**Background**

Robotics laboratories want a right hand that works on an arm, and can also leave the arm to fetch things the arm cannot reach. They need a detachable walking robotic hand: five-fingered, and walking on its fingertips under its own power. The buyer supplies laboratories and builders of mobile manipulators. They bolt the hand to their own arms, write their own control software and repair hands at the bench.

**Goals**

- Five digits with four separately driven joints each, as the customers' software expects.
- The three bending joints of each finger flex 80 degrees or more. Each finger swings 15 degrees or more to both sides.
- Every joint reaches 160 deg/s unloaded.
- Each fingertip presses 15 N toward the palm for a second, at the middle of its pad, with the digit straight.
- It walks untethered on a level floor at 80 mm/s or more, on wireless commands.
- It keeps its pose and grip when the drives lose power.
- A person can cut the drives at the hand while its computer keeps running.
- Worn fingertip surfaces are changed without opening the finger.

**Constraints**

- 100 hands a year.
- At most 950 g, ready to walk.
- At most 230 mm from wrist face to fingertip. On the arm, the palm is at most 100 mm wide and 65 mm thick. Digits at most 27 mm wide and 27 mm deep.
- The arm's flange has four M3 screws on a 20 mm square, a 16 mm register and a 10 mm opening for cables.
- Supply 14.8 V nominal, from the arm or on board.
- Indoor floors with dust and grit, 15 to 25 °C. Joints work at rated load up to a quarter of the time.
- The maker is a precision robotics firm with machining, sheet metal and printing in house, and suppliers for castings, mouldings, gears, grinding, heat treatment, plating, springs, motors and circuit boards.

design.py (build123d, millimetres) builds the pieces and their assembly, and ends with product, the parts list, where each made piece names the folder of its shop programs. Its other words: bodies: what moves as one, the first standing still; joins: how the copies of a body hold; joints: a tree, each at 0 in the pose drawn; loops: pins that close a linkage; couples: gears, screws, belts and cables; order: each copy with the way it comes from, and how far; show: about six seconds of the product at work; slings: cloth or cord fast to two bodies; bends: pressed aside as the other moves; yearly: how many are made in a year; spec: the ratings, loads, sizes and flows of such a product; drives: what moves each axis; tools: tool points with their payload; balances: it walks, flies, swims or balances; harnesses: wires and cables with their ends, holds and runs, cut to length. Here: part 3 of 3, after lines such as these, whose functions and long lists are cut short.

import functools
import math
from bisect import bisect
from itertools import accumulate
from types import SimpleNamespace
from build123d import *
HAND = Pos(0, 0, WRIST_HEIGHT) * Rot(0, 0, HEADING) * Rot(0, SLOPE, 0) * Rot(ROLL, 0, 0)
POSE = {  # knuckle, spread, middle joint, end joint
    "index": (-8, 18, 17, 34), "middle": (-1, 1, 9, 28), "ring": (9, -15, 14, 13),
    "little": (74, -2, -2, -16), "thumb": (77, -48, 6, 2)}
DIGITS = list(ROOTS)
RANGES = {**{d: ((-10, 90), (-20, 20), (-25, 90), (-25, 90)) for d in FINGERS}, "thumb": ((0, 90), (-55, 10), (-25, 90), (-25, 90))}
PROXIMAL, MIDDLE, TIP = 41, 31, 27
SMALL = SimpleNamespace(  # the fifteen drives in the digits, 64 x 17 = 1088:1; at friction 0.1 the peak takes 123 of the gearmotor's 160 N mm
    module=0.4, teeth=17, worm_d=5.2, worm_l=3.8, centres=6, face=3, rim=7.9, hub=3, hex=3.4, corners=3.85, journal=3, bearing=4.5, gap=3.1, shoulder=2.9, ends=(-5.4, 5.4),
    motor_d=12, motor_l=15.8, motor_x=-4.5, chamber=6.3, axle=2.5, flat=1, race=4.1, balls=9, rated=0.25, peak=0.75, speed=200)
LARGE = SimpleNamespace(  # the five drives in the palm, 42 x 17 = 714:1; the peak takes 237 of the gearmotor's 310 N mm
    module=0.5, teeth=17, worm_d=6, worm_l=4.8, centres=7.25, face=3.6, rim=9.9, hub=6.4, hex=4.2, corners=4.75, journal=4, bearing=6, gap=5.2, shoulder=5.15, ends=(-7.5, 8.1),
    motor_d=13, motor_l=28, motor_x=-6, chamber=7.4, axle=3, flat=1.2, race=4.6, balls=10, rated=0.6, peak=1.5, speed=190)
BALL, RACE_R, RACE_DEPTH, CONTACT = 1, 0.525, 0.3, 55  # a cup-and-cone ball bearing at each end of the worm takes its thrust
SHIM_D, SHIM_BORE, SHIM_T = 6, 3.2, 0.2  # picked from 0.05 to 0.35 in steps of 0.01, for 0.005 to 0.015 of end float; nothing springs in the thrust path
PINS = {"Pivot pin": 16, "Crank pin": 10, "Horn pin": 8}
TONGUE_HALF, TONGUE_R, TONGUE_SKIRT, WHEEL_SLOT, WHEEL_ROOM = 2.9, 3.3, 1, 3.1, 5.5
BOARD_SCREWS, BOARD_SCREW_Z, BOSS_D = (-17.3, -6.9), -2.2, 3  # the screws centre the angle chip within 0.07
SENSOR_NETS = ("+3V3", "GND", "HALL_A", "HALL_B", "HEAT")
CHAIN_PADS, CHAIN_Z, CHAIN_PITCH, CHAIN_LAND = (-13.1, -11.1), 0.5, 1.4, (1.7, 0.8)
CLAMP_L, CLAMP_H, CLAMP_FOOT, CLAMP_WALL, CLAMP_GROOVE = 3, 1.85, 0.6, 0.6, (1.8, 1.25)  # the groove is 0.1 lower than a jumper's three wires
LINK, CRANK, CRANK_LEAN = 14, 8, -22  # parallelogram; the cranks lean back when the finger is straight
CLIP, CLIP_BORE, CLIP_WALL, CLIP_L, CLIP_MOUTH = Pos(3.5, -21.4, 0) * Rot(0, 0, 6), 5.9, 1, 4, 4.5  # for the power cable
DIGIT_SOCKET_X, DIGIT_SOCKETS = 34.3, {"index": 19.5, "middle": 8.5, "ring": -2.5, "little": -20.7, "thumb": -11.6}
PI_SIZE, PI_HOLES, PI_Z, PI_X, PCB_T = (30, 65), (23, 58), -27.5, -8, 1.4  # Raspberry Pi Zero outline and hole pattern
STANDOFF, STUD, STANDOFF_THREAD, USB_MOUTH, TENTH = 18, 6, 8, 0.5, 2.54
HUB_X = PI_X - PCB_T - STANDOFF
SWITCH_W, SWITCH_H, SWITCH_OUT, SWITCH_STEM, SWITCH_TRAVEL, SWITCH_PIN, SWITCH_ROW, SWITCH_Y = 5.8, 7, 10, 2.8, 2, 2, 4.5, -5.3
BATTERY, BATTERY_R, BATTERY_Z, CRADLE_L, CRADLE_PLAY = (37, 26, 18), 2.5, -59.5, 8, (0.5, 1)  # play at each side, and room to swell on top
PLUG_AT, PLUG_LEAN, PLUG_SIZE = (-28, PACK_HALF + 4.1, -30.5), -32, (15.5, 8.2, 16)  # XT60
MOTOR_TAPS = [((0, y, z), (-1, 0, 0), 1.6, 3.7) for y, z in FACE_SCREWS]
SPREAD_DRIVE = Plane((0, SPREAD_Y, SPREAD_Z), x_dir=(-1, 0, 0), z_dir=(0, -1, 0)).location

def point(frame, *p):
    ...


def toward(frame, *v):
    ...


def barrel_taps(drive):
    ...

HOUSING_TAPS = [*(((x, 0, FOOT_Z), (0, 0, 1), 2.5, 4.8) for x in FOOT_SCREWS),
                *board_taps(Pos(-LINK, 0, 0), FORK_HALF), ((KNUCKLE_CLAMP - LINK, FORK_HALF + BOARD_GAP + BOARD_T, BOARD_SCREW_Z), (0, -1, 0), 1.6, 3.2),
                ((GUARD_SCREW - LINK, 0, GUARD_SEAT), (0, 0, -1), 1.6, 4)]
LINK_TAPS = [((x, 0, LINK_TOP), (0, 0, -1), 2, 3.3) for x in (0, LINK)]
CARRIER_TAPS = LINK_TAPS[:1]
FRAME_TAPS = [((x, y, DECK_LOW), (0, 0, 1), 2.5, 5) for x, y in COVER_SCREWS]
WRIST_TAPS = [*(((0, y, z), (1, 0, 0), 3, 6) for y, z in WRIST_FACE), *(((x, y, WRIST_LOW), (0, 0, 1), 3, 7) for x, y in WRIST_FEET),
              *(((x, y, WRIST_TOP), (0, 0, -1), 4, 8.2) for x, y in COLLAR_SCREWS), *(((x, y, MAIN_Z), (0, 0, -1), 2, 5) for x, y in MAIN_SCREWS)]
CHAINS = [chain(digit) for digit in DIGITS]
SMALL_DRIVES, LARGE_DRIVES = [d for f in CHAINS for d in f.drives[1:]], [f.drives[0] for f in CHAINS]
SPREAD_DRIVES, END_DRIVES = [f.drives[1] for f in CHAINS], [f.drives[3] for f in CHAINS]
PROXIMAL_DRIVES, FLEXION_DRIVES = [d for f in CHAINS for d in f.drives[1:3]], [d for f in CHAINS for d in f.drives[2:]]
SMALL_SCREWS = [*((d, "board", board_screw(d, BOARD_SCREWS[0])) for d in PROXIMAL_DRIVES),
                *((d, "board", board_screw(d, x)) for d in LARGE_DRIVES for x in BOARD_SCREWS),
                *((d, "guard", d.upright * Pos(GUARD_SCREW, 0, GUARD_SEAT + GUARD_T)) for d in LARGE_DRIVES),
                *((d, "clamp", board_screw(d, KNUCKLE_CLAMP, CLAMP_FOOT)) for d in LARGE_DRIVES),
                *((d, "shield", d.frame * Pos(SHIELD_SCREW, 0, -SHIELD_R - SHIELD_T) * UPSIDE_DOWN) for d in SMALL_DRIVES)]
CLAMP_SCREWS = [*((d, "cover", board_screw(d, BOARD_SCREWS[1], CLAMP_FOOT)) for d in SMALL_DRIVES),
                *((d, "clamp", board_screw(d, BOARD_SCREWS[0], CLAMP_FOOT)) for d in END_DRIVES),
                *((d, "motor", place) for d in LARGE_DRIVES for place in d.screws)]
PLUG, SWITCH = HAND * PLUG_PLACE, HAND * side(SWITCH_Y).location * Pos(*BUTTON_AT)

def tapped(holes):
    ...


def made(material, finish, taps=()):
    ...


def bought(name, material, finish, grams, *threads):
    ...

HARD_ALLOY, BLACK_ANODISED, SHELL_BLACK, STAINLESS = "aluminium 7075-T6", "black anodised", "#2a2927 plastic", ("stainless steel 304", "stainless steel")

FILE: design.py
MADE = {
    "Palm frame": made(HARD_ALLOY, BLACK_ANODISED, FRAME_TAPS),
    "Wrist block": made("aluminium 6061-T6", BLACK_ANODISED, WRIST_TAPS),
    "Knuckle housing": made(HARD_ALLOY, "aluminium", HOUSING_TAPS),
    "Link": made(HARD_ALLOY, "aluminium", LINK_TAPS),
    **{name: made(HARD_ALLOY, "aluminium", CARRIER_TAPS) for name in ("Finger carrier", "Thumb carrier")},
    **{name: made(HARD_ALLOY, "aluminium") for name in ("Wheel guard", "Gear head", "Tip frame")},
    "Proximal barrel": made(HARD_ALLOY, BLACK_ANODISED, barrel_taps(SPREAD_DRIVE) + barrel_taps(Pos(PROXIMAL, 0, 0))),
    "Middle barrel": made(HARD_ALLOY, BLACK_ANODISED, barrel_taps(Pos(MIDDLE, 0, 0))),
    "Crank": made("steel C45", "blackened steel"),
    **{f"{kind} {piece}": made(material, finish) for kind in ("Finger", "Knuckle") for piece, material, finish in (
        ("worm", "bearing steel 100Cr6", "steel"), ("worm wheel", "case-hardening steel 16MnCr5", "blackened steel"),
        ("shaft", "stainless steel 303", "stainless steel"), ("thrust ring", "bearing steel 100Cr6", "steel"))},
    **{name: made("phosphor bronze", "bronze") for name in ("Worm bush", "Pivot bush", "Crank bush", "Finger bush", "Link bush")},
    "Wheel shield": made(*STAINLESS),
    **{name: made("PA6", "black plastic") for name in ("Board cover", "Board guard", "Wire clamp")},
    **{name: made("PA12", SHELL_BLACK) for name in ("Back shell", "Side shell", "Palm cover", "Wrist collar", "Pack base", "Pack hood")},
    "Power button": made("resin", "#6f9a22 plastic"),
    **{name: made("silicone", "#2b2826 rubber") for name in ("Proximal sleeve", "Thumb sleeve", "Middle sleeve", "Tip pad")},
    "Joint board": made("FR4", "black plastic"),
    "Main board": made("FR4", "green plastic"),
}
FINGER_MOTOR = "flat outer-rotor brushless planetary gear motor 12 mm, 64:1, 14.8 V, 0.85 A peak, 36500 rpm, two linear Hall sensors, thermistor, flange, shaft with flat, side pins"
KNUCKLE_MOTOR = "brushless planetary gear motor 13 mm, 42:1, 14.8 V, 1.5 A peak, 23000 rpm, two linear Hall sensors, thermistor, shaft with flat, leads"
BOUGHT = {
    "Finger gearmotor": bought(FINGER_MOTOR, "steel", "steel", 10.2), "Finger motor shaft": bought(FINGER_MOTOR, "steel", "steel", 0.3),
    "Knuckle gearmotor": {**bought(KNUCKLE_MOTOR, "steel", "steel", 23.4), "threads": tapped(MOTOR_TAPS)}, "Knuckle motor shaft": bought(KNUCKLE_MOTOR, "steel", "steel", 0.6),
    **{f"{kind} ball cage": bought(f"axial ball cage for a thrust bearing, {size.balls} balls {BALL} on a circle of {size.race}", "steel", "steel", grams)
       for kind, size, grams in (("Finger", SMALL, 0.05), ("Knuckle", LARGE, 0.06))},
    "Worm shim": bought(f"precision shim ring {SHIM_BORE} x {SHIM_D} x {SHIM_T}, hardened steel", "steel", "steel", 0.03),
    "Encoder magnet": bought("neodymium magnet 2 x 1, magnetised across", "steel", "nickel", 0.02),
    **{name: bought(f"hardened ground dowel pin ISO 8734 2 x {length}", "steel", "steel", length / 40) for name, length in PINS.items()},
    "Set screw": bought("slotted set screw ISO 4766 M2 x 2", *STAINLESS, 0.04, (True, 2, 0, -2)),
    **{name: bought(f"spectacle screw M1.6 x {length}, head 2.5, slotted, stainless", *STAINLESS, grams, (True, 1.6, 0, -length))
       for name, length, grams in (("Head screw", 5, 0.09), ("Clamp screw", 4, 0.08), ("Small screw", 3, 0.07))},
    "Button screw": {"bought": "ISO7380 M2.5x6"}, "Stack screw": {"bought": "ISO7380 M2.5x8"},
    "Wrist screw": {"bought": "ISO7380 M3x8"}, "Foot screw": {"bought": "ISO7380 M3x12"}, "Main board screw": {"bought": "ISO4762 M2x5"},
    "Wrist dowel": bought("hardened dowel pin 2.5 m6 x 10, steel, ISO 8734", "steel", "steel", 0.38),
    "Collar screw": bought("hexalobular socket cheese head screw ISO 14580 M4 x 10", "steel", "blackened steel", 1.5, (True, 4, 0, -10)),
    "Shell screw": {"bought": "TAPPING 2.2x9.5"}, "Insert": {"bought": "INSERT M2.5x5.7"},
    "Standoff": bought("nylon hexagon standoff M2.5 x 18, male and female", "PA6", "#d5e6c0 plastic", 0.3, (True, 2.5, 0, -STUD), (False, 2.5, STANDOFF, STANDOFF - STANDOFF_THREAD)),
    "Light pipe": bought("light pipe 2 x 4", "PC", "clear", 0.02),
    "Computer": bought("Raspberry Pi Zero 2 W single-board computer, 5 V 2.5 W", "FR4", "#1d4a2c plastic", 10),
    "USB board": bought("USB hub board for Pi Zero, upstream port on solder pads, 5 V", "FR4", "#23352a plastic", 8),
    "Receiver": bought("2.4 GHz gamepad receiver, USB-A", "ABS", "black plastic", 2),
    "Inertial sensor": bought("BNO085 inertial sensor module, 3.3 V", "FR4", "black plastic", 2.5),
    "Converter": bought("step-down converter module, 6 to 36 V in, 5 V 2.5 A out", "FR4", "#1d4a2c plastic", 2.3),
    "Battery": bought("lithium polymer battery 4S 14.8 V 300 mAh 60 C with balancing protection board and thermistor", "PVC", "black plastic", 34),
    "Battery strap": bought("rubber-faced hook-and-loop battery strap 20 x 130", "fabric", "#222120 fabric", 1.8),
    **{name: bought("PCB latching push switch 5.8 x 5.8, self-locking", material, finish, grams)
       for name, material, finish, grams in (("Power switch", "pa66", "black plastic", 0.4), ("Power switch stem", "pom", "white plastic", 0.05))},
    "Battery socket": bought("XT60 socket", "PA6", "#f2d616 plastic", 3.3), "Power plug": bought("XT60 plug", "PA6", "#f2d616 plastic", 3.3),
    **{f"{digit.capitalize()} cover": bought("nitrile-coated stretch knit finger stall, trimmed to length", "fabric", "#3b3936 fabric", 1.2) for digit in DIGITS},
    "Band": bought("elastic band 16 x 1", "rubber", "#b9b2a4 rubber", 0.05),
}

bodies, joins, joints, loops, couples, drives, slings, bends, order = {"palm": []}, [], [], [], [], [], [], [], []
X, Y, Z = (1, 0, 0), (0, 1, 0), (0, 0, 1)
BACK, LEFT, BELOW = (-1, 0, 0), (0, -1, 0), (0, 0, -1)


def copies(piece, *numbers):
    return [f"{piece}-{n}" for n in numbers]


def put(what, frame=None, way=None, travel=25):
    return {"put": [what] if isinstance(what, str) else what, **({"from": toward(frame, *way), "travel": travel} if way else {})}


def moves(*legs):
    return [list(Vector(toward(HAND, *way)) * travel) for way, travel in legs]


def hinge(name, on, moves, frame, axis=Y, **more):
    joints.append({"name": name, "type": "hinge", "on": on, "moves": moves, "at": point(frame, 0, 0, 0), "axis": toward(frame, *axis), **more})


def axis_names(digit):
    return [f"{digit} {name}" for name in (("base 1", "base 2") if digit == "thumb" else ("knuckle", "spread")) + ("middle joint", "end joint")]


def screws_of(d, *uses):
    """A drive's M1.6 screws that hold these things, or all of them."""
    return [f"{piece}-{n}" for piece, screws in (("Small screw", SMALL_SCREWS), ("Clamp screw", CLAMP_SCREWS))
            for n, (owner, use, _) in enumerate(screws, 1) if owner is d and (use in uses or not uses)]


def copy_in(d, piece, owners):
    """The drive's copy of a piece that only these drives have."""
    return [f"{piece}-{n}" for n, owner in enumerate(owners, 1) if owner is d]


def parts_of(d):
    pieces = dict(motor="gearmotor", axle="motor shaft", worm="worm", wheel="worm wheel", shaft="shaft")
    pair, small = (2 * d.n - 1, 2 * d.n), d.size is SMALL
    return SimpleNamespace(**{key: f"{d.kind} {piece}-{d.n}" for key, piece in pieces.items()},
                           rings=copies(f"{d.kind} thrust ring", *pair), cages=copies(f"{d.kind} ball cage", *pair), shim=f"Worm shim-{d.k}",
                           bearings=copies("Finger bush" if small else "Crank bush", *pair), bush=f"Worm bush-{d.k}",
                           magnet=f"Encoder magnet-{d.k}", board=f"Joint board-{d.k}", head=f"Gear head-{d.n}" if small else f"Knuckle housing-{d.n}",
                           head_screws=copies("Head screw", *pair) * small, shield=copies("Wheel shield", d.n) * small,
                           cover=copy_in(d, "Board cover", FLEXION_DRIVES) + copy_in(d, "Board guard", SPREAD_DRIVES), clamp=copy_in(d, "Wire clamp", END_DRIVES + LARGE_DRIVES))


def fit_motor(d):
    """The worm and its bearings slide onto the motor's shaft, behind the shim that was picked from the gauged stack and chamber. The can goes in with heat-sink paste."""
    p = parts_of(d)
    steps = [{"group": f"motor {d.k}", "steps": [put([p.motor, p.axle]), *(put(what, d.frame, X, 12) for what in (p.shim, p.rings[0], p.cages[0], p.worm, p.cages[1]))]}]
    if d.size is LARGE:
        return steps, [*(put(what, d.frame, BACK, 30) for what in (p.bush, p.rings[1], f"@motor {d.k}")), put(screws_of(d, "motor"), d.frame, X, 28)]
    steps.append({"group": f"head {d.k}", "steps": [put(p.head), put(p.bearings[0], d.frame, LEFT, 10), put(p.bush, d.frame, BACK, 10), put(p.rings[1], d.frame, BACK, 10)]})
    return steps, [put(f"@motor {d.k}", d.frame, X, 20), put(f"@head {d.k}", d.frame, X, 12), put(p.head_screws, d.frame, X, 12)]


def fit_wheel(d):
    """The shield goes into the tongue's slot, and the wheel into the shield."""
    p = parts_of(d)
    return [put(what, d.frame, BACK, 15) for what in (p.shield, p.wheel)]


def fit_shaft(d):
    """The shaft is pushed in by hand; the near bush follows it, then the board."""
    p = parts_of(d)
    shield = [put(screws_of(d, "shield"), d.frame, BELOW, 10)] if d.size is SMALL else []
    return [put(p.shaft, d.upright, Y, 20), *shield, *(put(what, d.upright, Y, 20) for what in (p.bearings[1], p.magnet, p.board, screws_of(d, "board")) if what)]


def shut(d, *uses):
    """A drive's cover or clamp is screwed down on the jumper."""
    return [put(what, d.upright, Y, 10) for use in uses for what in (getattr(parts_of(d), use), screws_of(d, use))]


# The digits share their room, as a hand's do: to run one of these axes to its end, the controller first turns the others out of its way.
MAKE_WAY = {"index knuckle": {"thumb base 1": -70}, "index spread": {"middle spread": -21, "ring spread": -5}, "ring knuckle": {"ring spread": 15},
            "ring spread": {"middle spread": 18}, "little knuckle": {"ring spread": 15}}

for f in CHAINS:
    digit, n = f.name, f.n
    links = ["palm", *(f"{digit} {name}" for name in ("carrier", "proximal link", "middle link", "tip link"))]
    axes = axis_names(digit)
    yoke = "Thumb carrier-1" if digit == "thumb" else f"Finger carrier-{n}"
    frames = [f"Knuckle housing-{n}", yoke, f"Proximal barrel-{n}", f"Middle barrel-{n}", f"Tip frame-{n}"]
    cranks, bushes, eye_bushes, set_screws = (copies(piece, 2 * n - 1, 2 * n) for piece in ("Crank", "Pivot bush", "Link bush", "Set screw"))
    horn_bushes = copies("Link bush", 2 * n + 9, 2 * n + 10)
    cover, sleeves = f"{digit.capitalize()} cover-1", ["Thumb sleeve-1" if digit == "thumb" else f"Proximal sleeve-{n}", f"Middle sleeve-{n}"]
    bodies.update({links[1]: [yoke, f"Pivot pin-{n}", f"Set screw-{10 + n}", *horn_bushes], links[2]: [frames[2], sleeves[0]], links[3]: [frames[3], sleeves[1]],
                   links[4]: [frames[4], f"Tip pad-{n}", cover, f"Band-{n}"], f"{digit} cranks": cranks + eye_bushes,
                   f"{digit} coupler": [f"Link-{n}", f"Crank pin-{n}", f"Horn pin-{n}", *set_screws]})
    for j, (frame, axis) in enumerate(((f.carrier, Y), (f.drives[1].frame, LEFT), (f.middle, Y), (f.tip, Y))):
        hinge(axes[j], links[j], links[j + 1], frame, axis, range=[limit - POSE[digit][j] for limit in RANGES[digit][j]],
              **({"after": MAKE_WAY[axes[j]]} if axes[j] in MAKE_WAY else {}))
    hinge(f"{digit} crank", "palm", f"{digit} cranks", f.crank)
    hinge(f"{digit} crank pin", f"{digit} cranks", f"{digit} coupler", f.link)
    loops.append({"between": [f"{digit} coupler", links[1]], "at": point(f.link, LINK, 0, 0), "axis": toward(f.link, *Y)})
    # each drive: the link that carries its motor, the body that carries its wheel, and the piece that the wheel's shaft is keyed to
    for j, (d, home, output, keyed) in enumerate(zip(f.drives, (0, 2, 2, 3), (f"{digit} cranks", links[1], links[3], links[4]), (cranks, [yoke], [frames[3]], [frames[4]]))):
        p, rotor = parts_of(d), f"{axes[j]} worm"
        bodies[links[home]] += [p.motor, p.shim, p.head, p.bush, p.board, *p.rings, *p.cages, *p.bearings, *p.head_screws, *p.shield, *p.cover, *p.clamp, *screws_of(d)]
        bodies[output] += [p.wheel, p.shaft, p.magnet]
        bodies[rotor] = [p.axle, p.worm]
        hinge(rotor, links[home], rotor, d.motor, X)
        couples.append({"follows": rotor, "drive": axes[j] if j else f"{digit} crank", "ratio": d.size.teeth * (-1 if j else 1), "between": [p.worm, p.wheel]})
        drives.append({"joint": axes[j], "by": [p.motor, p.axle], "rated": d.size.rated, "peak": d.size.peak, "speed": d.size.speed})
        joins += [[p.magnet, p.shaft, "glue"], *([liner, p.head, "glue"] for liner in (p.bush, *p.bearings)),
                  *([hub, p.shaft, "glue"] for hub in (p.wheel, *keyed))]
        if j:
            joins.append([p.motor, p.board, "solder"])  # its phase and sensor pins
    joins += [*([c, f"Knuckle worm wheel-{n}", "glue"] for c in cranks),  # tacked to the wheel's hubs on a hexagon mandrel, so the three enter the fork in line
              *([b, seat, "glue"] for b, seat in zip(eye_bushes + horn_bushes, [*cranks, yoke, yoke])),
              *([b, frames[0], "glue"] for b in bushes), [f"Tip pad-{n}", frames[4], "glue"],
              [sleeves[0], frames[2], "glue"], [sleeves[1], frames[3], "glue"],  # stretched on and tacked with silicone that peels for service
              [f"Band-{n}", cover, "tie"]]  # a closed elastic ring that squeezes the cover onto the pad
    slings.append([cover, links[4], links[3]])  # the knit clings to the middle link by its own stretch
    bends += [[sleeves[1], other] for other in (sleeves[0], frames[2], f"Gear head-{3 * n - 1}", f"Finger gearmotor-{3 * n - 1}")]  # the sleeve's soft lip folds back in overstretch

    knuckle_drive, spread_drive, middle_drive, end_drive = f.drives
    aside, fitting = zip(*map(fit_motor, f.drives))
    k = parts_of(knuckle_drive)
    order += [
        *(step for steps in aside for step in steps),
        {"group": f"{digit} tip", "steps": [put(frames[4]), *fit_wheel(end_drive), put(f"Tip pad-{n}", f.tip, X, 15)]},
        {"group": f"{digit} middle", "steps": [put(frames[3]), *fitting[3], put(f"@{digit} tip", end_drive.frame, BELOW), *fit_shaft(end_drive), *shut(end_drive, "cover", "clamp"),
                                               put(sleeves[1], f.middle, BACK, 45), *fit_wheel(middle_drive)]},
        {"group": f"{digit} yoke", "steps": [put(yoke), put(horn_bushes[0], f.carrier, LEFT, 5), put(horn_bushes[1], f.carrier, Y, 5), *fit_wheel(spread_drive)]},
        {"group": f"{digit} finger", "steps": [put(frames[2]), *fitting[1], *fitting[2], put(f"@{digit} yoke", spread_drive.frame, BELOW), *fit_shaft(spread_drive),
                                               *shut(spread_drive, "cover"), put(f"@{digit} middle", middle_drive.frame, BELOW), *fit_shaft(middle_drive),
                                               *shut(middle_drive, "cover"), put(sleeves[0], f.proximal, BACK, 65),
                                               put(cover, f.tip, X, 60), {"put": [f"Band-{n}"], "in_place": "wound"}]},  # stretched and rolled on
        {"group": f"{digit} crank set", "steps": [put(k.wheel), *(put(what, f.knuckle, way, 5) for pair in (cranks, eye_bushes) for what, way in zip(pair, (LEFT, Y)))]},
        {"group": digit, "steps": [
            put(frames[0]), put(bushes[0], f.knuckle, LEFT, 5), put(bushes[1], f.knuckle, Y, 5), *fitting[0], put(k.bearings[0], f.knuckle, Y, 20),
            put(f"@{digit} crank set", f.knuckle, Z, 15), *fit_shaft(knuckle_drive),
            put(f"Wheel guard-{n}", f.knuckle, (1, 0, 1), 15), put(screws_of(knuckle_drive, "guard"), f.knuckle, Z, 12),
            put(f"@{digit} finger", f.knuckle, X, 30), put(f"Pivot pin-{n}", f.knuckle, LEFT, 20), put(f"Set screw-{10 + n}", f.carrier, Z, 10), *shut(knuckle_drive, "clamp"),
            put(f"Link-{n}", f.knuckle, Z, 15), put([f"Crank pin-{n}", f"Horn pin-{n}"], f.knuckle, LEFT, 20), put(set_screws, f.knuckle, Z, 5)]}]

order += [
    {"group": "wrist", "steps": [put("Wrist block-1"), put(copies("Wrist dowel", 1, 2), HAND, BELOW, 10), put("Main board-1", HAND, Z, 15), put(copies("Main board screw", 1, 2), HAND, Z, 15)]},
    {"group": "collar", "steps": [put("Wrist collar-1"), put("Light pipe-1", HAND, Z, 10)]},
    {"group": "upper deck", "steps": [put("USB board-1"), put("Inertial sensor-1", HAND, BACK), put("Converter-1", HAND, X), put("Receiver-1", HAND, Z),
                                      put(["Power switch-1", "Power switch stem-1"], HAND, X)]},
    {"group": "pack base", "steps": [put("Pack base-1"), put(copies("Insert", 1, 2, 3, 4), HAND, BACK, 10)]},
    put("Palm frame-1"),
    {"put": ["@thumb"], "path": moves((Z, 4), (Y, 60))}, put(copies("Button screw", 9, 10), HAND, BELOW, 10),
    *(step for f in CHAINS[3::-1] for step in (put(f"@{f.name}", f.knuckle, X, 60), put(copies("Button screw", 2 * f.n - 1, 2 * f.n), HAND, BELOW, 10))),
    put("@wrist", HAND, Z, 50), put(copies("Foot screw", 1, 2, 3, 4), HAND, BELOW, 15),
    put("@collar", HAND, Z, 55), put(copies("Collar screw", 1, 2), HAND, Z, 15),
    {"put": ["Palm cover-1"], "path": moves((BELOW, 16), ((4, -3, -6), 18), ((-1, -30, 0), 35), (BELOW, 90))},
    put(copies("Button screw", 11, 12), HAND, BELOW, 25),
    put("@pack base", HAND, BACK), put(copies("Wrist screw", 1, 2, 3, 4), HAND, BACK),
    put("Computer-1", HAND, BACK), put(copies("Standoff", 1, 2, 3, 4), HAND, BACK),
    put("@upper deck", HAND, BACK), put(copies("Stack screw", 1, 2), HAND, BACK),
    put("Pack hood-1", HAND, BACK, 40), put(copies("Stack screw", 3, 4), HAND, BACK), put("Power button-1", SWITCH, Z, 10),
    put("Side shell-1", HAND, Z, 50), put("Back shell-1", HAND, Z, 50), put(copies("Shell screw", 1, 2, 3, 4, 5), HAND, BELOW, 40),
    put("Battery-1", HAND, X, 10), {"put": ["Battery strap-1"], "in_place": "wound"}, put("Battery socket-1", HAND, Y), put("Power plug-1", PLUG, Z)]
joins += [["Light pipe-1", "Wrist collar-1", "glue"],
          *([insert_copy, "Pack base-1", "press"] for insert_copy in copies("Insert", 1, 2, 3, 4)),  # knurled, and melted in with a hot tip
          ["Receiver-1", "USB board-1", "press"], ["Power plug-1", "Battery socket-1", "press"],  # plugs in spring contacts, pulled out by hand
          ["Inertial sensor-1", "USB board-1", "glue"], ["Converter-1", "USB board-1", "glue"],  # double-sided tape
          ["Power switch-1", "USB board-1", "glue"], ["Power button-1", "Power switch stem-1", "glue"],  # epoxy; the cap takes a drop of silicone, and pulls off
          *([dowel_copy, "Wrist block-1", "press"] for dowel_copy in copies("Wrist dowel", 1, 2)),
          ["Battery socket-1", "Pack hood-1", "snap"], ["Battery-1", "Pack base-1", "snap"],  # battery and socket unclip together for charging
          ["Battery strap-1", "Battery-1", "tie"], ["Battery strap-1", "Pack base-1", "tie"]]
bodies["power button"] = ["Power switch stem-1", "Power button-1"]
joints.append({"name": "power button", "type": "slide", "on": "palm", "moves": "power button", "at": point(SWITCH, 0, 0, SWITCH_OUT), "axis": toward(SWITCH, *BELOW),
               "range": [0, SWITCH_TRAVEL], "holds_by": ["Power switch stem-1", "Power switch-1"]})

# In the drives, glue is a medium-strength retaining compound (7 MPa) that a hand press parts again. It only takes up play: screws, shoulders and
# hexagons carry thrust and torque. No motor is bonded. Screws in metal take a removable thread locker.
# Worms, wheels, balls, link pins and the bores of all bushes take molybdenum grease as they go in.
# The wheels are case-hardened steel, as in this kind of finger drive: their teeth bear 600 MPa at peak, which bronze would not. Each is lapped with its worm.
# Supply rails
#   VIN     battery, 14.8 V, 18 A       XT60 pair (the isolator), "Power cable", 12 A slow fuse on the main board
#   VBAT    VIN, switched               6 A rated, 17 A peak; the power button, by "Serial link", or the main board's controller cuts it
#   V_digit VBAT, 2.5 A slow fuse each  1.2 A rated, held to 3.4 A for a second; 3 A plug, "feed", then three jumpers from board to board, all AWG26
#   V_PACK  VIN, 1 A fuse               "Pack supply" to the converter
#   +5V     converter, 5 V 2.5 A        "Computer supply", and on by "USB lead" to the USB board and receiver
#   +3V3    step-down chip, each joint  22 mA for controller, angle chip and Hall sensors, 0.12 A of VBAT in all; the computer's own feeds the inertial sensor by "Sensor leads"
# Each joint's board drives its motor, and reads the motor's Hall sensors and thermistor and the joint's magnet: finger motors by their pins,
# knuckle motors by "motor leads" and "sensor leads". The worms lock themselves, so there are no brakes, and a grip is held without current.
# Rated torque is for a duty of 25 %: 0.6 W of heat in each finger drive and 0.09 W in its board, 32 K in a proximal link.
FINGER_AMPS, KNUCKLE_AMPS, PACK_AMPS = 0.23, 0.5, 0.3  # at rated torque
DIGIT_AMPS = KNUCKLE_AMPS + 3 * FINGER_AMPS
TOTAL_AMPS = len(DIGITS) * DIGIT_AMPS + PACK_AMPS


def led(frame, *places):
    return [point(frame, *place) for place in places]


def bus_pads(d, ref):
    return {"board": parts_of(d).board, "ref": ref, "out": toward(d.upright, *(BACK if ref == "J1" else X))}


def wire_end(copy, by, frame, at, out, row, pitch):
    return {"on": copy, "by": by, "at": point(frame, *at), "out": toward(frame, *out), "row": toward(frame, *row), "pitch": pitch}


def header_pins(*numbers):
    """Wires soldered into these holes of the computer's 40-pin header."""
    holes = [(PI_X - PCB_T, -PI_HOLES[0] / 2 + (n % 2 - 0.5) * TENTH, PI_Z + (9.5 - (n - 1) // 2) * TENTH) for n in numbers]
    return {"on": "Computer-1", "by": "solder", "at": point(HAND, *(sum(c) / len(holes) for c in zip(*holes))), "out": toward(HAND, *BACK),
            "pins": {str(k): point(HAND, *hole) for k, hole in enumerate(holes, 1)}}


def harness(name, after, a, b, length, way, wires, **run):
    """One run between two ends; wires are (net, size and colour, amps), pin for pin."""
    return {"name": name, "after": after, "ends": {"a": a, "b": b}, "runs": [{"via": ["a", length, *way, "b"], **run}],
            "wires": [[net, f"a.{k}", f"b.{k}", kind, amps] for k, (net, kind, amps) in enumerate(wires, 1)]}


def jumper(name, first, second, length, way, amps):
    """A bus link across a joint, from one (drive, pads, "cover" or "clamp") to another: a screwed saddle at each side keeps pull and flexing from the solder.
    Its far end is soldered and clamped before that link's sleeve goes on, its near end once the joint is together."""
    link = harness(name, parts_of(second[0]).board, bus_pads(*first[:2]), bus_pads(*second[:2]), length, way, bus(amps))
    link["holds"], tails = {}, []
    for key, (d, ref, use) in zip("gh", (first, second)):
        place = d.clamp if use == "clamp" else d.face * Pos(BOARD_SCREWS[1], 0, 0)
        at = point(place, 0, CLAMP_GROOVE[1] / 2, CHAIN_Z)
        link["holds"][key] = {"by": getattr(parts_of(d), use)[0], "at": at, "along": toward(place, *X), "after": screws_of(d, use)[0]}
        tails.append(round(math.dist(at, point(d.face, CHAIN_PADS[ref == "J2"], 0, CHAIN_Z)) - (CHAIN_LAND[0] + CLAMP_L) / 2 + TAIL_SLACK, 1))
    link["ends"]["a"]["after"] = f"Pivot pin-{first[0].n}" if first[0].size is LARGE else parts_of(first[0]).board
    link["runs"] = [["a", tails[0], "g", length, *way, "h", tails[1], "b"]]
    return link


def bus(amps, plus="VBAT", data="DATA"):
    return [(plus, "AWG26 PTFE flex brown", amps), ("GND", "AWG26 PTFE flex black", amps), (data, "AWG30 PTFE flex grey", 0.01)]


TAIL_SLACK, FEED_LENGTHS = 0.5, {"index": 36, "middle": 30, "ring": 23, "little": 16, "thumb": 27}
KNUCKLE_LOOPS = {"index": 30.5, "middle": 33.5, "ring": 32, "little": 32, "thumb": 39}
FEED_WAYS = {"index": [(49, 23, 1), (55, 32, -0.5), (61, 39, -3.5)], "middle": [(49, 12.5, 1), (56, 20.5, 1)], "ring": [(52, 0.5, 1)],
             "little": [(48, -19.5, -0.5)], "thumb": [(33.5, -11.5, -17), (27, -8.5, -22)]}
harnesses = []
for f in CHAINS:
    knuckle_drive, spread_drive, middle_drive, end_drive = f.drives
    k, net, screwed = parts_of(knuckle_drive), f.name.upper(), screws_of(knuckle_drive, "board")[-1]
    socket = {"board": "Main board-1", "ref": f"J{list(DIGIT_SOCKETS).index(f.name) + 2}", "after": "Foot screw-4", "keyed": "each lies in line with its digit"}
    leads = wire_end(k.motor, "lead", f.knuckle, (-37.5, 3.2, -1.55), (0, 1, 2), X, 1)
    sensors = wire_end(k.motor, "lead", f.knuckle, (-38.5, 0, -0.75), Z, X, 0.7)
    harnesses += [
        harness(f"{f.name} feed", screwed, socket, bus_pads(knuckle_drive, "J1"), FEED_LENGTHS[f.name],
                led(HAND, *FEED_WAYS[f.name]), bus(DIGIT_AMPS, f"V_{net}>VBAT", f"BUS_{net}>DATA")),
        harness(f"{f.name} motor leads", screwed, leads, {"board": k.board, "ref": "M1", "out": toward(f.knuckle, *LEFT)}, 11, led(f.knuckle, (-36, 4.5, 1.8), (-32, 6, 2)),
                [(phase, f"AWG28 PTFE flex {colour}", KNUCKLE_AMPS) for phase, colour in zip("UVW", ("red", "yellow", "blue"))]),
        harness(f"{f.name} sensor leads", screwed, sensors, {"board": k.board, "ref": "J3", "out": toward(f.knuckle, *LEFT)}, 18, led(f.knuckle, (-37, 0.3, 3.3), (-31.5, 3, 3.9)),
                [(sense, f"AWG32 PTFE flex {colour}", 0.01) for sense, colour in zip(SENSOR_NETS, ("orange", "black", "green", "white", "violet"))]),
        jumper(f"{f.name} knuckle jumper", (knuckle_drive, "J2", "clamp"), (spread_drive, "J2", "cover"), KNUCKLE_LOOPS[f.name],
               led(f.knuckle, (-2, 10.4, -1)) + led(f.proximal, (-4.5, 7.8, -3.6), (-1.5, 5, -4.3), (2, 2.9, -4.2)), 3 * FINGER_AMPS),
        harness(f"{f.name} inner jumper", screws_of(middle_drive, "board")[0], bus_pads(spread_drive, "J1"), bus_pads(middle_drive, "J1"), 21,
                led(f.proximal, (17, 2.5, -5.2), (19.8, 6, -4.8), (20.3, 8.4, -2), (22.5, 8.6, 0.8)), bus(2 * FINGER_AMPS)),
        jumper(f"{f.name} outer jumper", (middle_drive, "J2", "cover"), (end_drive, "J1", "clamp"), 22,
               led(f.proximal, (PROXIMAL, 8.85, 1)), FINGER_AMPS)]

LOOP = led(HAND, (-41, 19.5, -10.5), (-45, 15, -5), (-48, 8.5, -0.5), (-50, 1.5, 2.5), (-50, -6.5, 4.5), (-47.5, -14, 6),
           (-42.5, -20.5, 6.5), (-36, -24.5, 5.5), (-28, -26, 3.5), (-18.5, -25.5, 1.5), (-7.5, -23, 0.5))  # braided, with heat-shrink at both ends
power_cable = harness("Power cable", "Stack screw-4",
                      {"on": "Battery socket-1", "drawn": "Power plug-1", "by": "XT60", "at": point(PLUG, 0, 0, PLUG_SIZE[2]), "out": toward(PLUG, *Z), "after": "Power plug-1"},
                      {"board": "Main board-1", "ref": "J1", "out": toward(HAND, -8, -5, 2)}, 105, LOOP,
                      [("VIN", "AWG16 silicone yellow", TOTAL_AMPS), ("GND", "AWG16 silicone black", TOTAL_AMPS)])
power_cable["holds"] = {"t": {"by": "Wrist collar-1", "at": point(HAND * CLIP, 0, 0, 0), "along": toward(HAND * CLIP, *X)}}
power_cable["holds"].update({key: {"at": LOOP[k], "along": list((Vector(LOOP[k + 1]) - Vector(LOOP[k - 1])).normalized())} for key, k in (("p", 1), ("q", 8))})
power_cable["runs"] = [*({"via": via, "cover": cover, "dressed": True} for via, cover in (
    (["a", 16, LOOP[0], "p"], "shrink"), (["p", 58, *LOOP[2:8], "q"], "braid"), (["q", 31, *LOOP[9:], "t"], "shrink"))), ["t", 9, "b"]]
harnesses += [
    power_cable,
    harness("Battery leads", "Battery socket-1", wire_end("Battery-1", "lead", HAND, (4, BATTERY[1] / 2, BATTERY_Z), Y, Z, 3.2),
            wire_end("Battery socket-1", "solder", PLUG, (0, 0, -PLUG_SIZE[2]), BELOW, X, 7.2), 38, led(HAND, (0, 22, -60), (-10, 22.5, -56)),
            [("VIN", "AWG16 silicone red", TOTAL_AMPS), ("GND", "AWG16 silicone black", TOTAL_AMPS)], cover="red sleeve"),
    harness("Pack supply", "Stack screw-2", {"board": "Main board-1", "ref": "J7"}, wire_end("Converter-1", "solder", HAND, (HUB_X + 1.6, 6, -40.1), (1, 0, 1), Y, TENTH), 87,
            led(HAND, (20, 8, -19), (12, 1.3, -22), (0, 1.3, -22), (-5.5, 8, -22), (-8, 18, -23), (-15, 14.5, -26), (-19, 7, -33)),
            [("V_PACK", "AWG26 silicone red", PACK_AMPS), ("GND", "AWG26 silicone black", PACK_AMPS)]),
    harness("Computer supply", "Stack screw-2", wire_end("Converter-1", "solder", HAND, (HUB_X + 1.6, -5, -40.1), X, Y, TENTH),
            header_pins(4, 6), 44, led(HAND, (-18.5, -6, -36), (-17, -11, -11)),
            [("+5V", "AWG26 silicone red", 0.7), ("GND", "AWG26 silicone black", 0.7)]),
    # The pack's leads are soldered to their boards on the bench, and only laid at this step
    harness("USB lead", "Stack screw-2", wire_end("Computer-1", "solder", HAND, (PI_X, 10.5, -39), (1, 0, 2), Y, 1.5),
            wire_end("USB board-1", "solder", HAND, (HUB_X, 12.3, -36), X, Z, 1.5), 37, led(HAND, (-5.8, 14, -31), (-8.5, 18, -29.5), (-13, 14.5, -30), (-20, 12.3, -35)),
            [(net, f"AWG{gauge} PTFE flex {colour}", 0.1) for net, gauge, colour in (("+5V", 26, "red"), ("D-", 30, "white"), ("D+", 30, "green"), ("GND", 26, "black"))], cover="twisted"),
    {"name": "Serial link", "after": "Stack screw-2",
     "ends": {"a": {"board": "Main board-1", "ref": "J8"}, "b": header_pins(10, 8),
              "s": wire_end("Power switch-1", "solder", SWITCH, (SWITCH_PIN / 2, SWITCH_ROW / 2, -3), Y, X, SWITCH_PIN)},
     "holds": {"y": {"at": point(HAND, -6.5, -21.5, -27), "along": toward(HAND, -0.4, -1, 1)}},
     "runs": [{"via": via, "dressed": True} for via in (
         ["a", 59, *led(HAND, (19, -3.5, -18), (12, -1.3, -22), (0, -1.3, -22), (-4.5, -3, -23), (-5.7, -9, -26), (-5.7, -17, -29)), "y"],
         ["y", 73, *led(HAND, (-9, -24, -17), (-10, -19.5, 2), (-11, -10, 9.5), (-15, -3, 5), (-17, -8, -7)), "b"],
         ["y", 34, *led(HAND, (-11, -22.5, -23), (-15, -17, -25), (-21, -8, -28)), "s"])],
     "wires": [["TX", "a.2", "b.1", "AWG26 silicone white", 0.01], ["RX", "a.3", "b.2", "AWG26 silicone black", 0.01],
               ["STOP", "a.1", "s.1", "AWG30 silicone green", 0.001], ["ARM", "a.4", "s.2", "AWG30 silicone blue", 0.001]]},
    harness("Sensor leads", "Stack screw-2", wire_end("Inertial sensor-1", "solder", HAND, (HUB_X - PCB_T - 1.6, -5, -24.6), (-1, 0, 2), Y, TENTH),
            header_pins(1, 3, 5, 9), 55, led(HAND, (-33, -10, -19), (-28, -18, -20), (-15, -18, -22), (-15, -16, -11)),
            [(net, f"AWG30 silicone {colour}", 0.02) for net, colour in (("+3V3", "red"), ("SDA", "green"), ("SCL", "yellow"), ("GND", "black"))])]

# A crouched crawl, two beats to a step: the thumb steps, then middle and little finger, then index and ring finger. A stride covers 70 mm,
# and the centre of mass stays 6 mm or more inside the tips that stand. The palm stays in place, where it would sink and travel
GAIT = {"index": [(4, -2, -24, 7), (1, 1, -19, 21), (4, 1, -21, 38), (0, 1, -11, 30), (0, 1, -10, 33), (0, 1, -25, 13)],
        "middle": [(-4, -12, 53, 41), (-7, -15, 54, 39), (-6, -20, 52, 40), (-7, -20, 54, 44), (-7, -15, 34, 28), (1, -10, 38, 35)],
        "ring": [(-17, -3, 41, 49), (-16, -4, 36, 58), (-15, -4, 38, 57), (5, 1, 31, 47), (16, 5, 33, 40), (-1, 4, 52, 56)],
        "little": [(2, 17, 28, 1), (2, 13, 26, 12), (4, 7, 20, 31), (-4, 21, 38, 13), (-22, 19, 57, -4), (-7, 13, 39, -2)],
        "thumb": [(-17, 29, 36, 4), (-8, 15, 55, 11), (-12, -6, 55, -5), (-8, 13, 41, -5), (-10, 19, 30, 9), (-9, 25, 31, 1)]}
STANCE, STRIDES, BEAT = (0, 0, 0, 0), 5, 0.12
KEY_PRESS = [(0, 0, -40, 0), (0, -14, -40, 0), (10, -10, -38, 35), (0, 0, -34, 0), STANCE]


def turn_to(digits, poses):
    return {axis: angle for digit, angles in zip(digits, poses) for axis, angle in zip(axis_names(digit), angles)}


crouch, *beats = (turn_to(GAIT, poses) for poses in zip(*GAIT.values()))
show = [{"move": crouch, "seconds": 0.5},
        *({"move": beat, "seconds": BEAT, "steady": True} for beat in [*beats, crouch] * STRIDES),
        {"move": turn_to(DIGITS, [STANCE] * len(DIGITS)), "seconds": 0.5},
        *({"move": turn_to(["index"], [angles]), "seconds": 0.35} for angles in KEY_PRESS)]

product = {
    "name": "Walking robotic hand",
    "yearly": 100,
    "pieces": {**{name: {"folder": name.lower().replace(" ", "_"), **piece} for name, piece in MADE.items()}, **BOUGHT},
    "bodies": bodies, "joins": joins, "joints": joints, "loops": loops, "couples": couples, "drives": drives,
    "slings": slings, "bends": bends, "harnesses": harnesses, "order": order, "show": show,
    "tools": [{"on": f"Tip pad-{f.n}", "at": point(f.tip, TIP, 0, 1.75), "payload_kg": 0.27} for f in CHAINS],  # walking, a third of its weight pushes up on a tip
    "balances": True,
    "spec": {"grams": 818, "volts": 14.8, "mates": [["Wrist block-1", "M3"]],
             "loads": [{"on": "Tip frame-2", "newtons": 15, "way": toward(CHAINS[1].tip, *Z), "at": point(CHAINS[1].tip, 17, 0, -TONGUE_R)}]},  # fingertip force
}
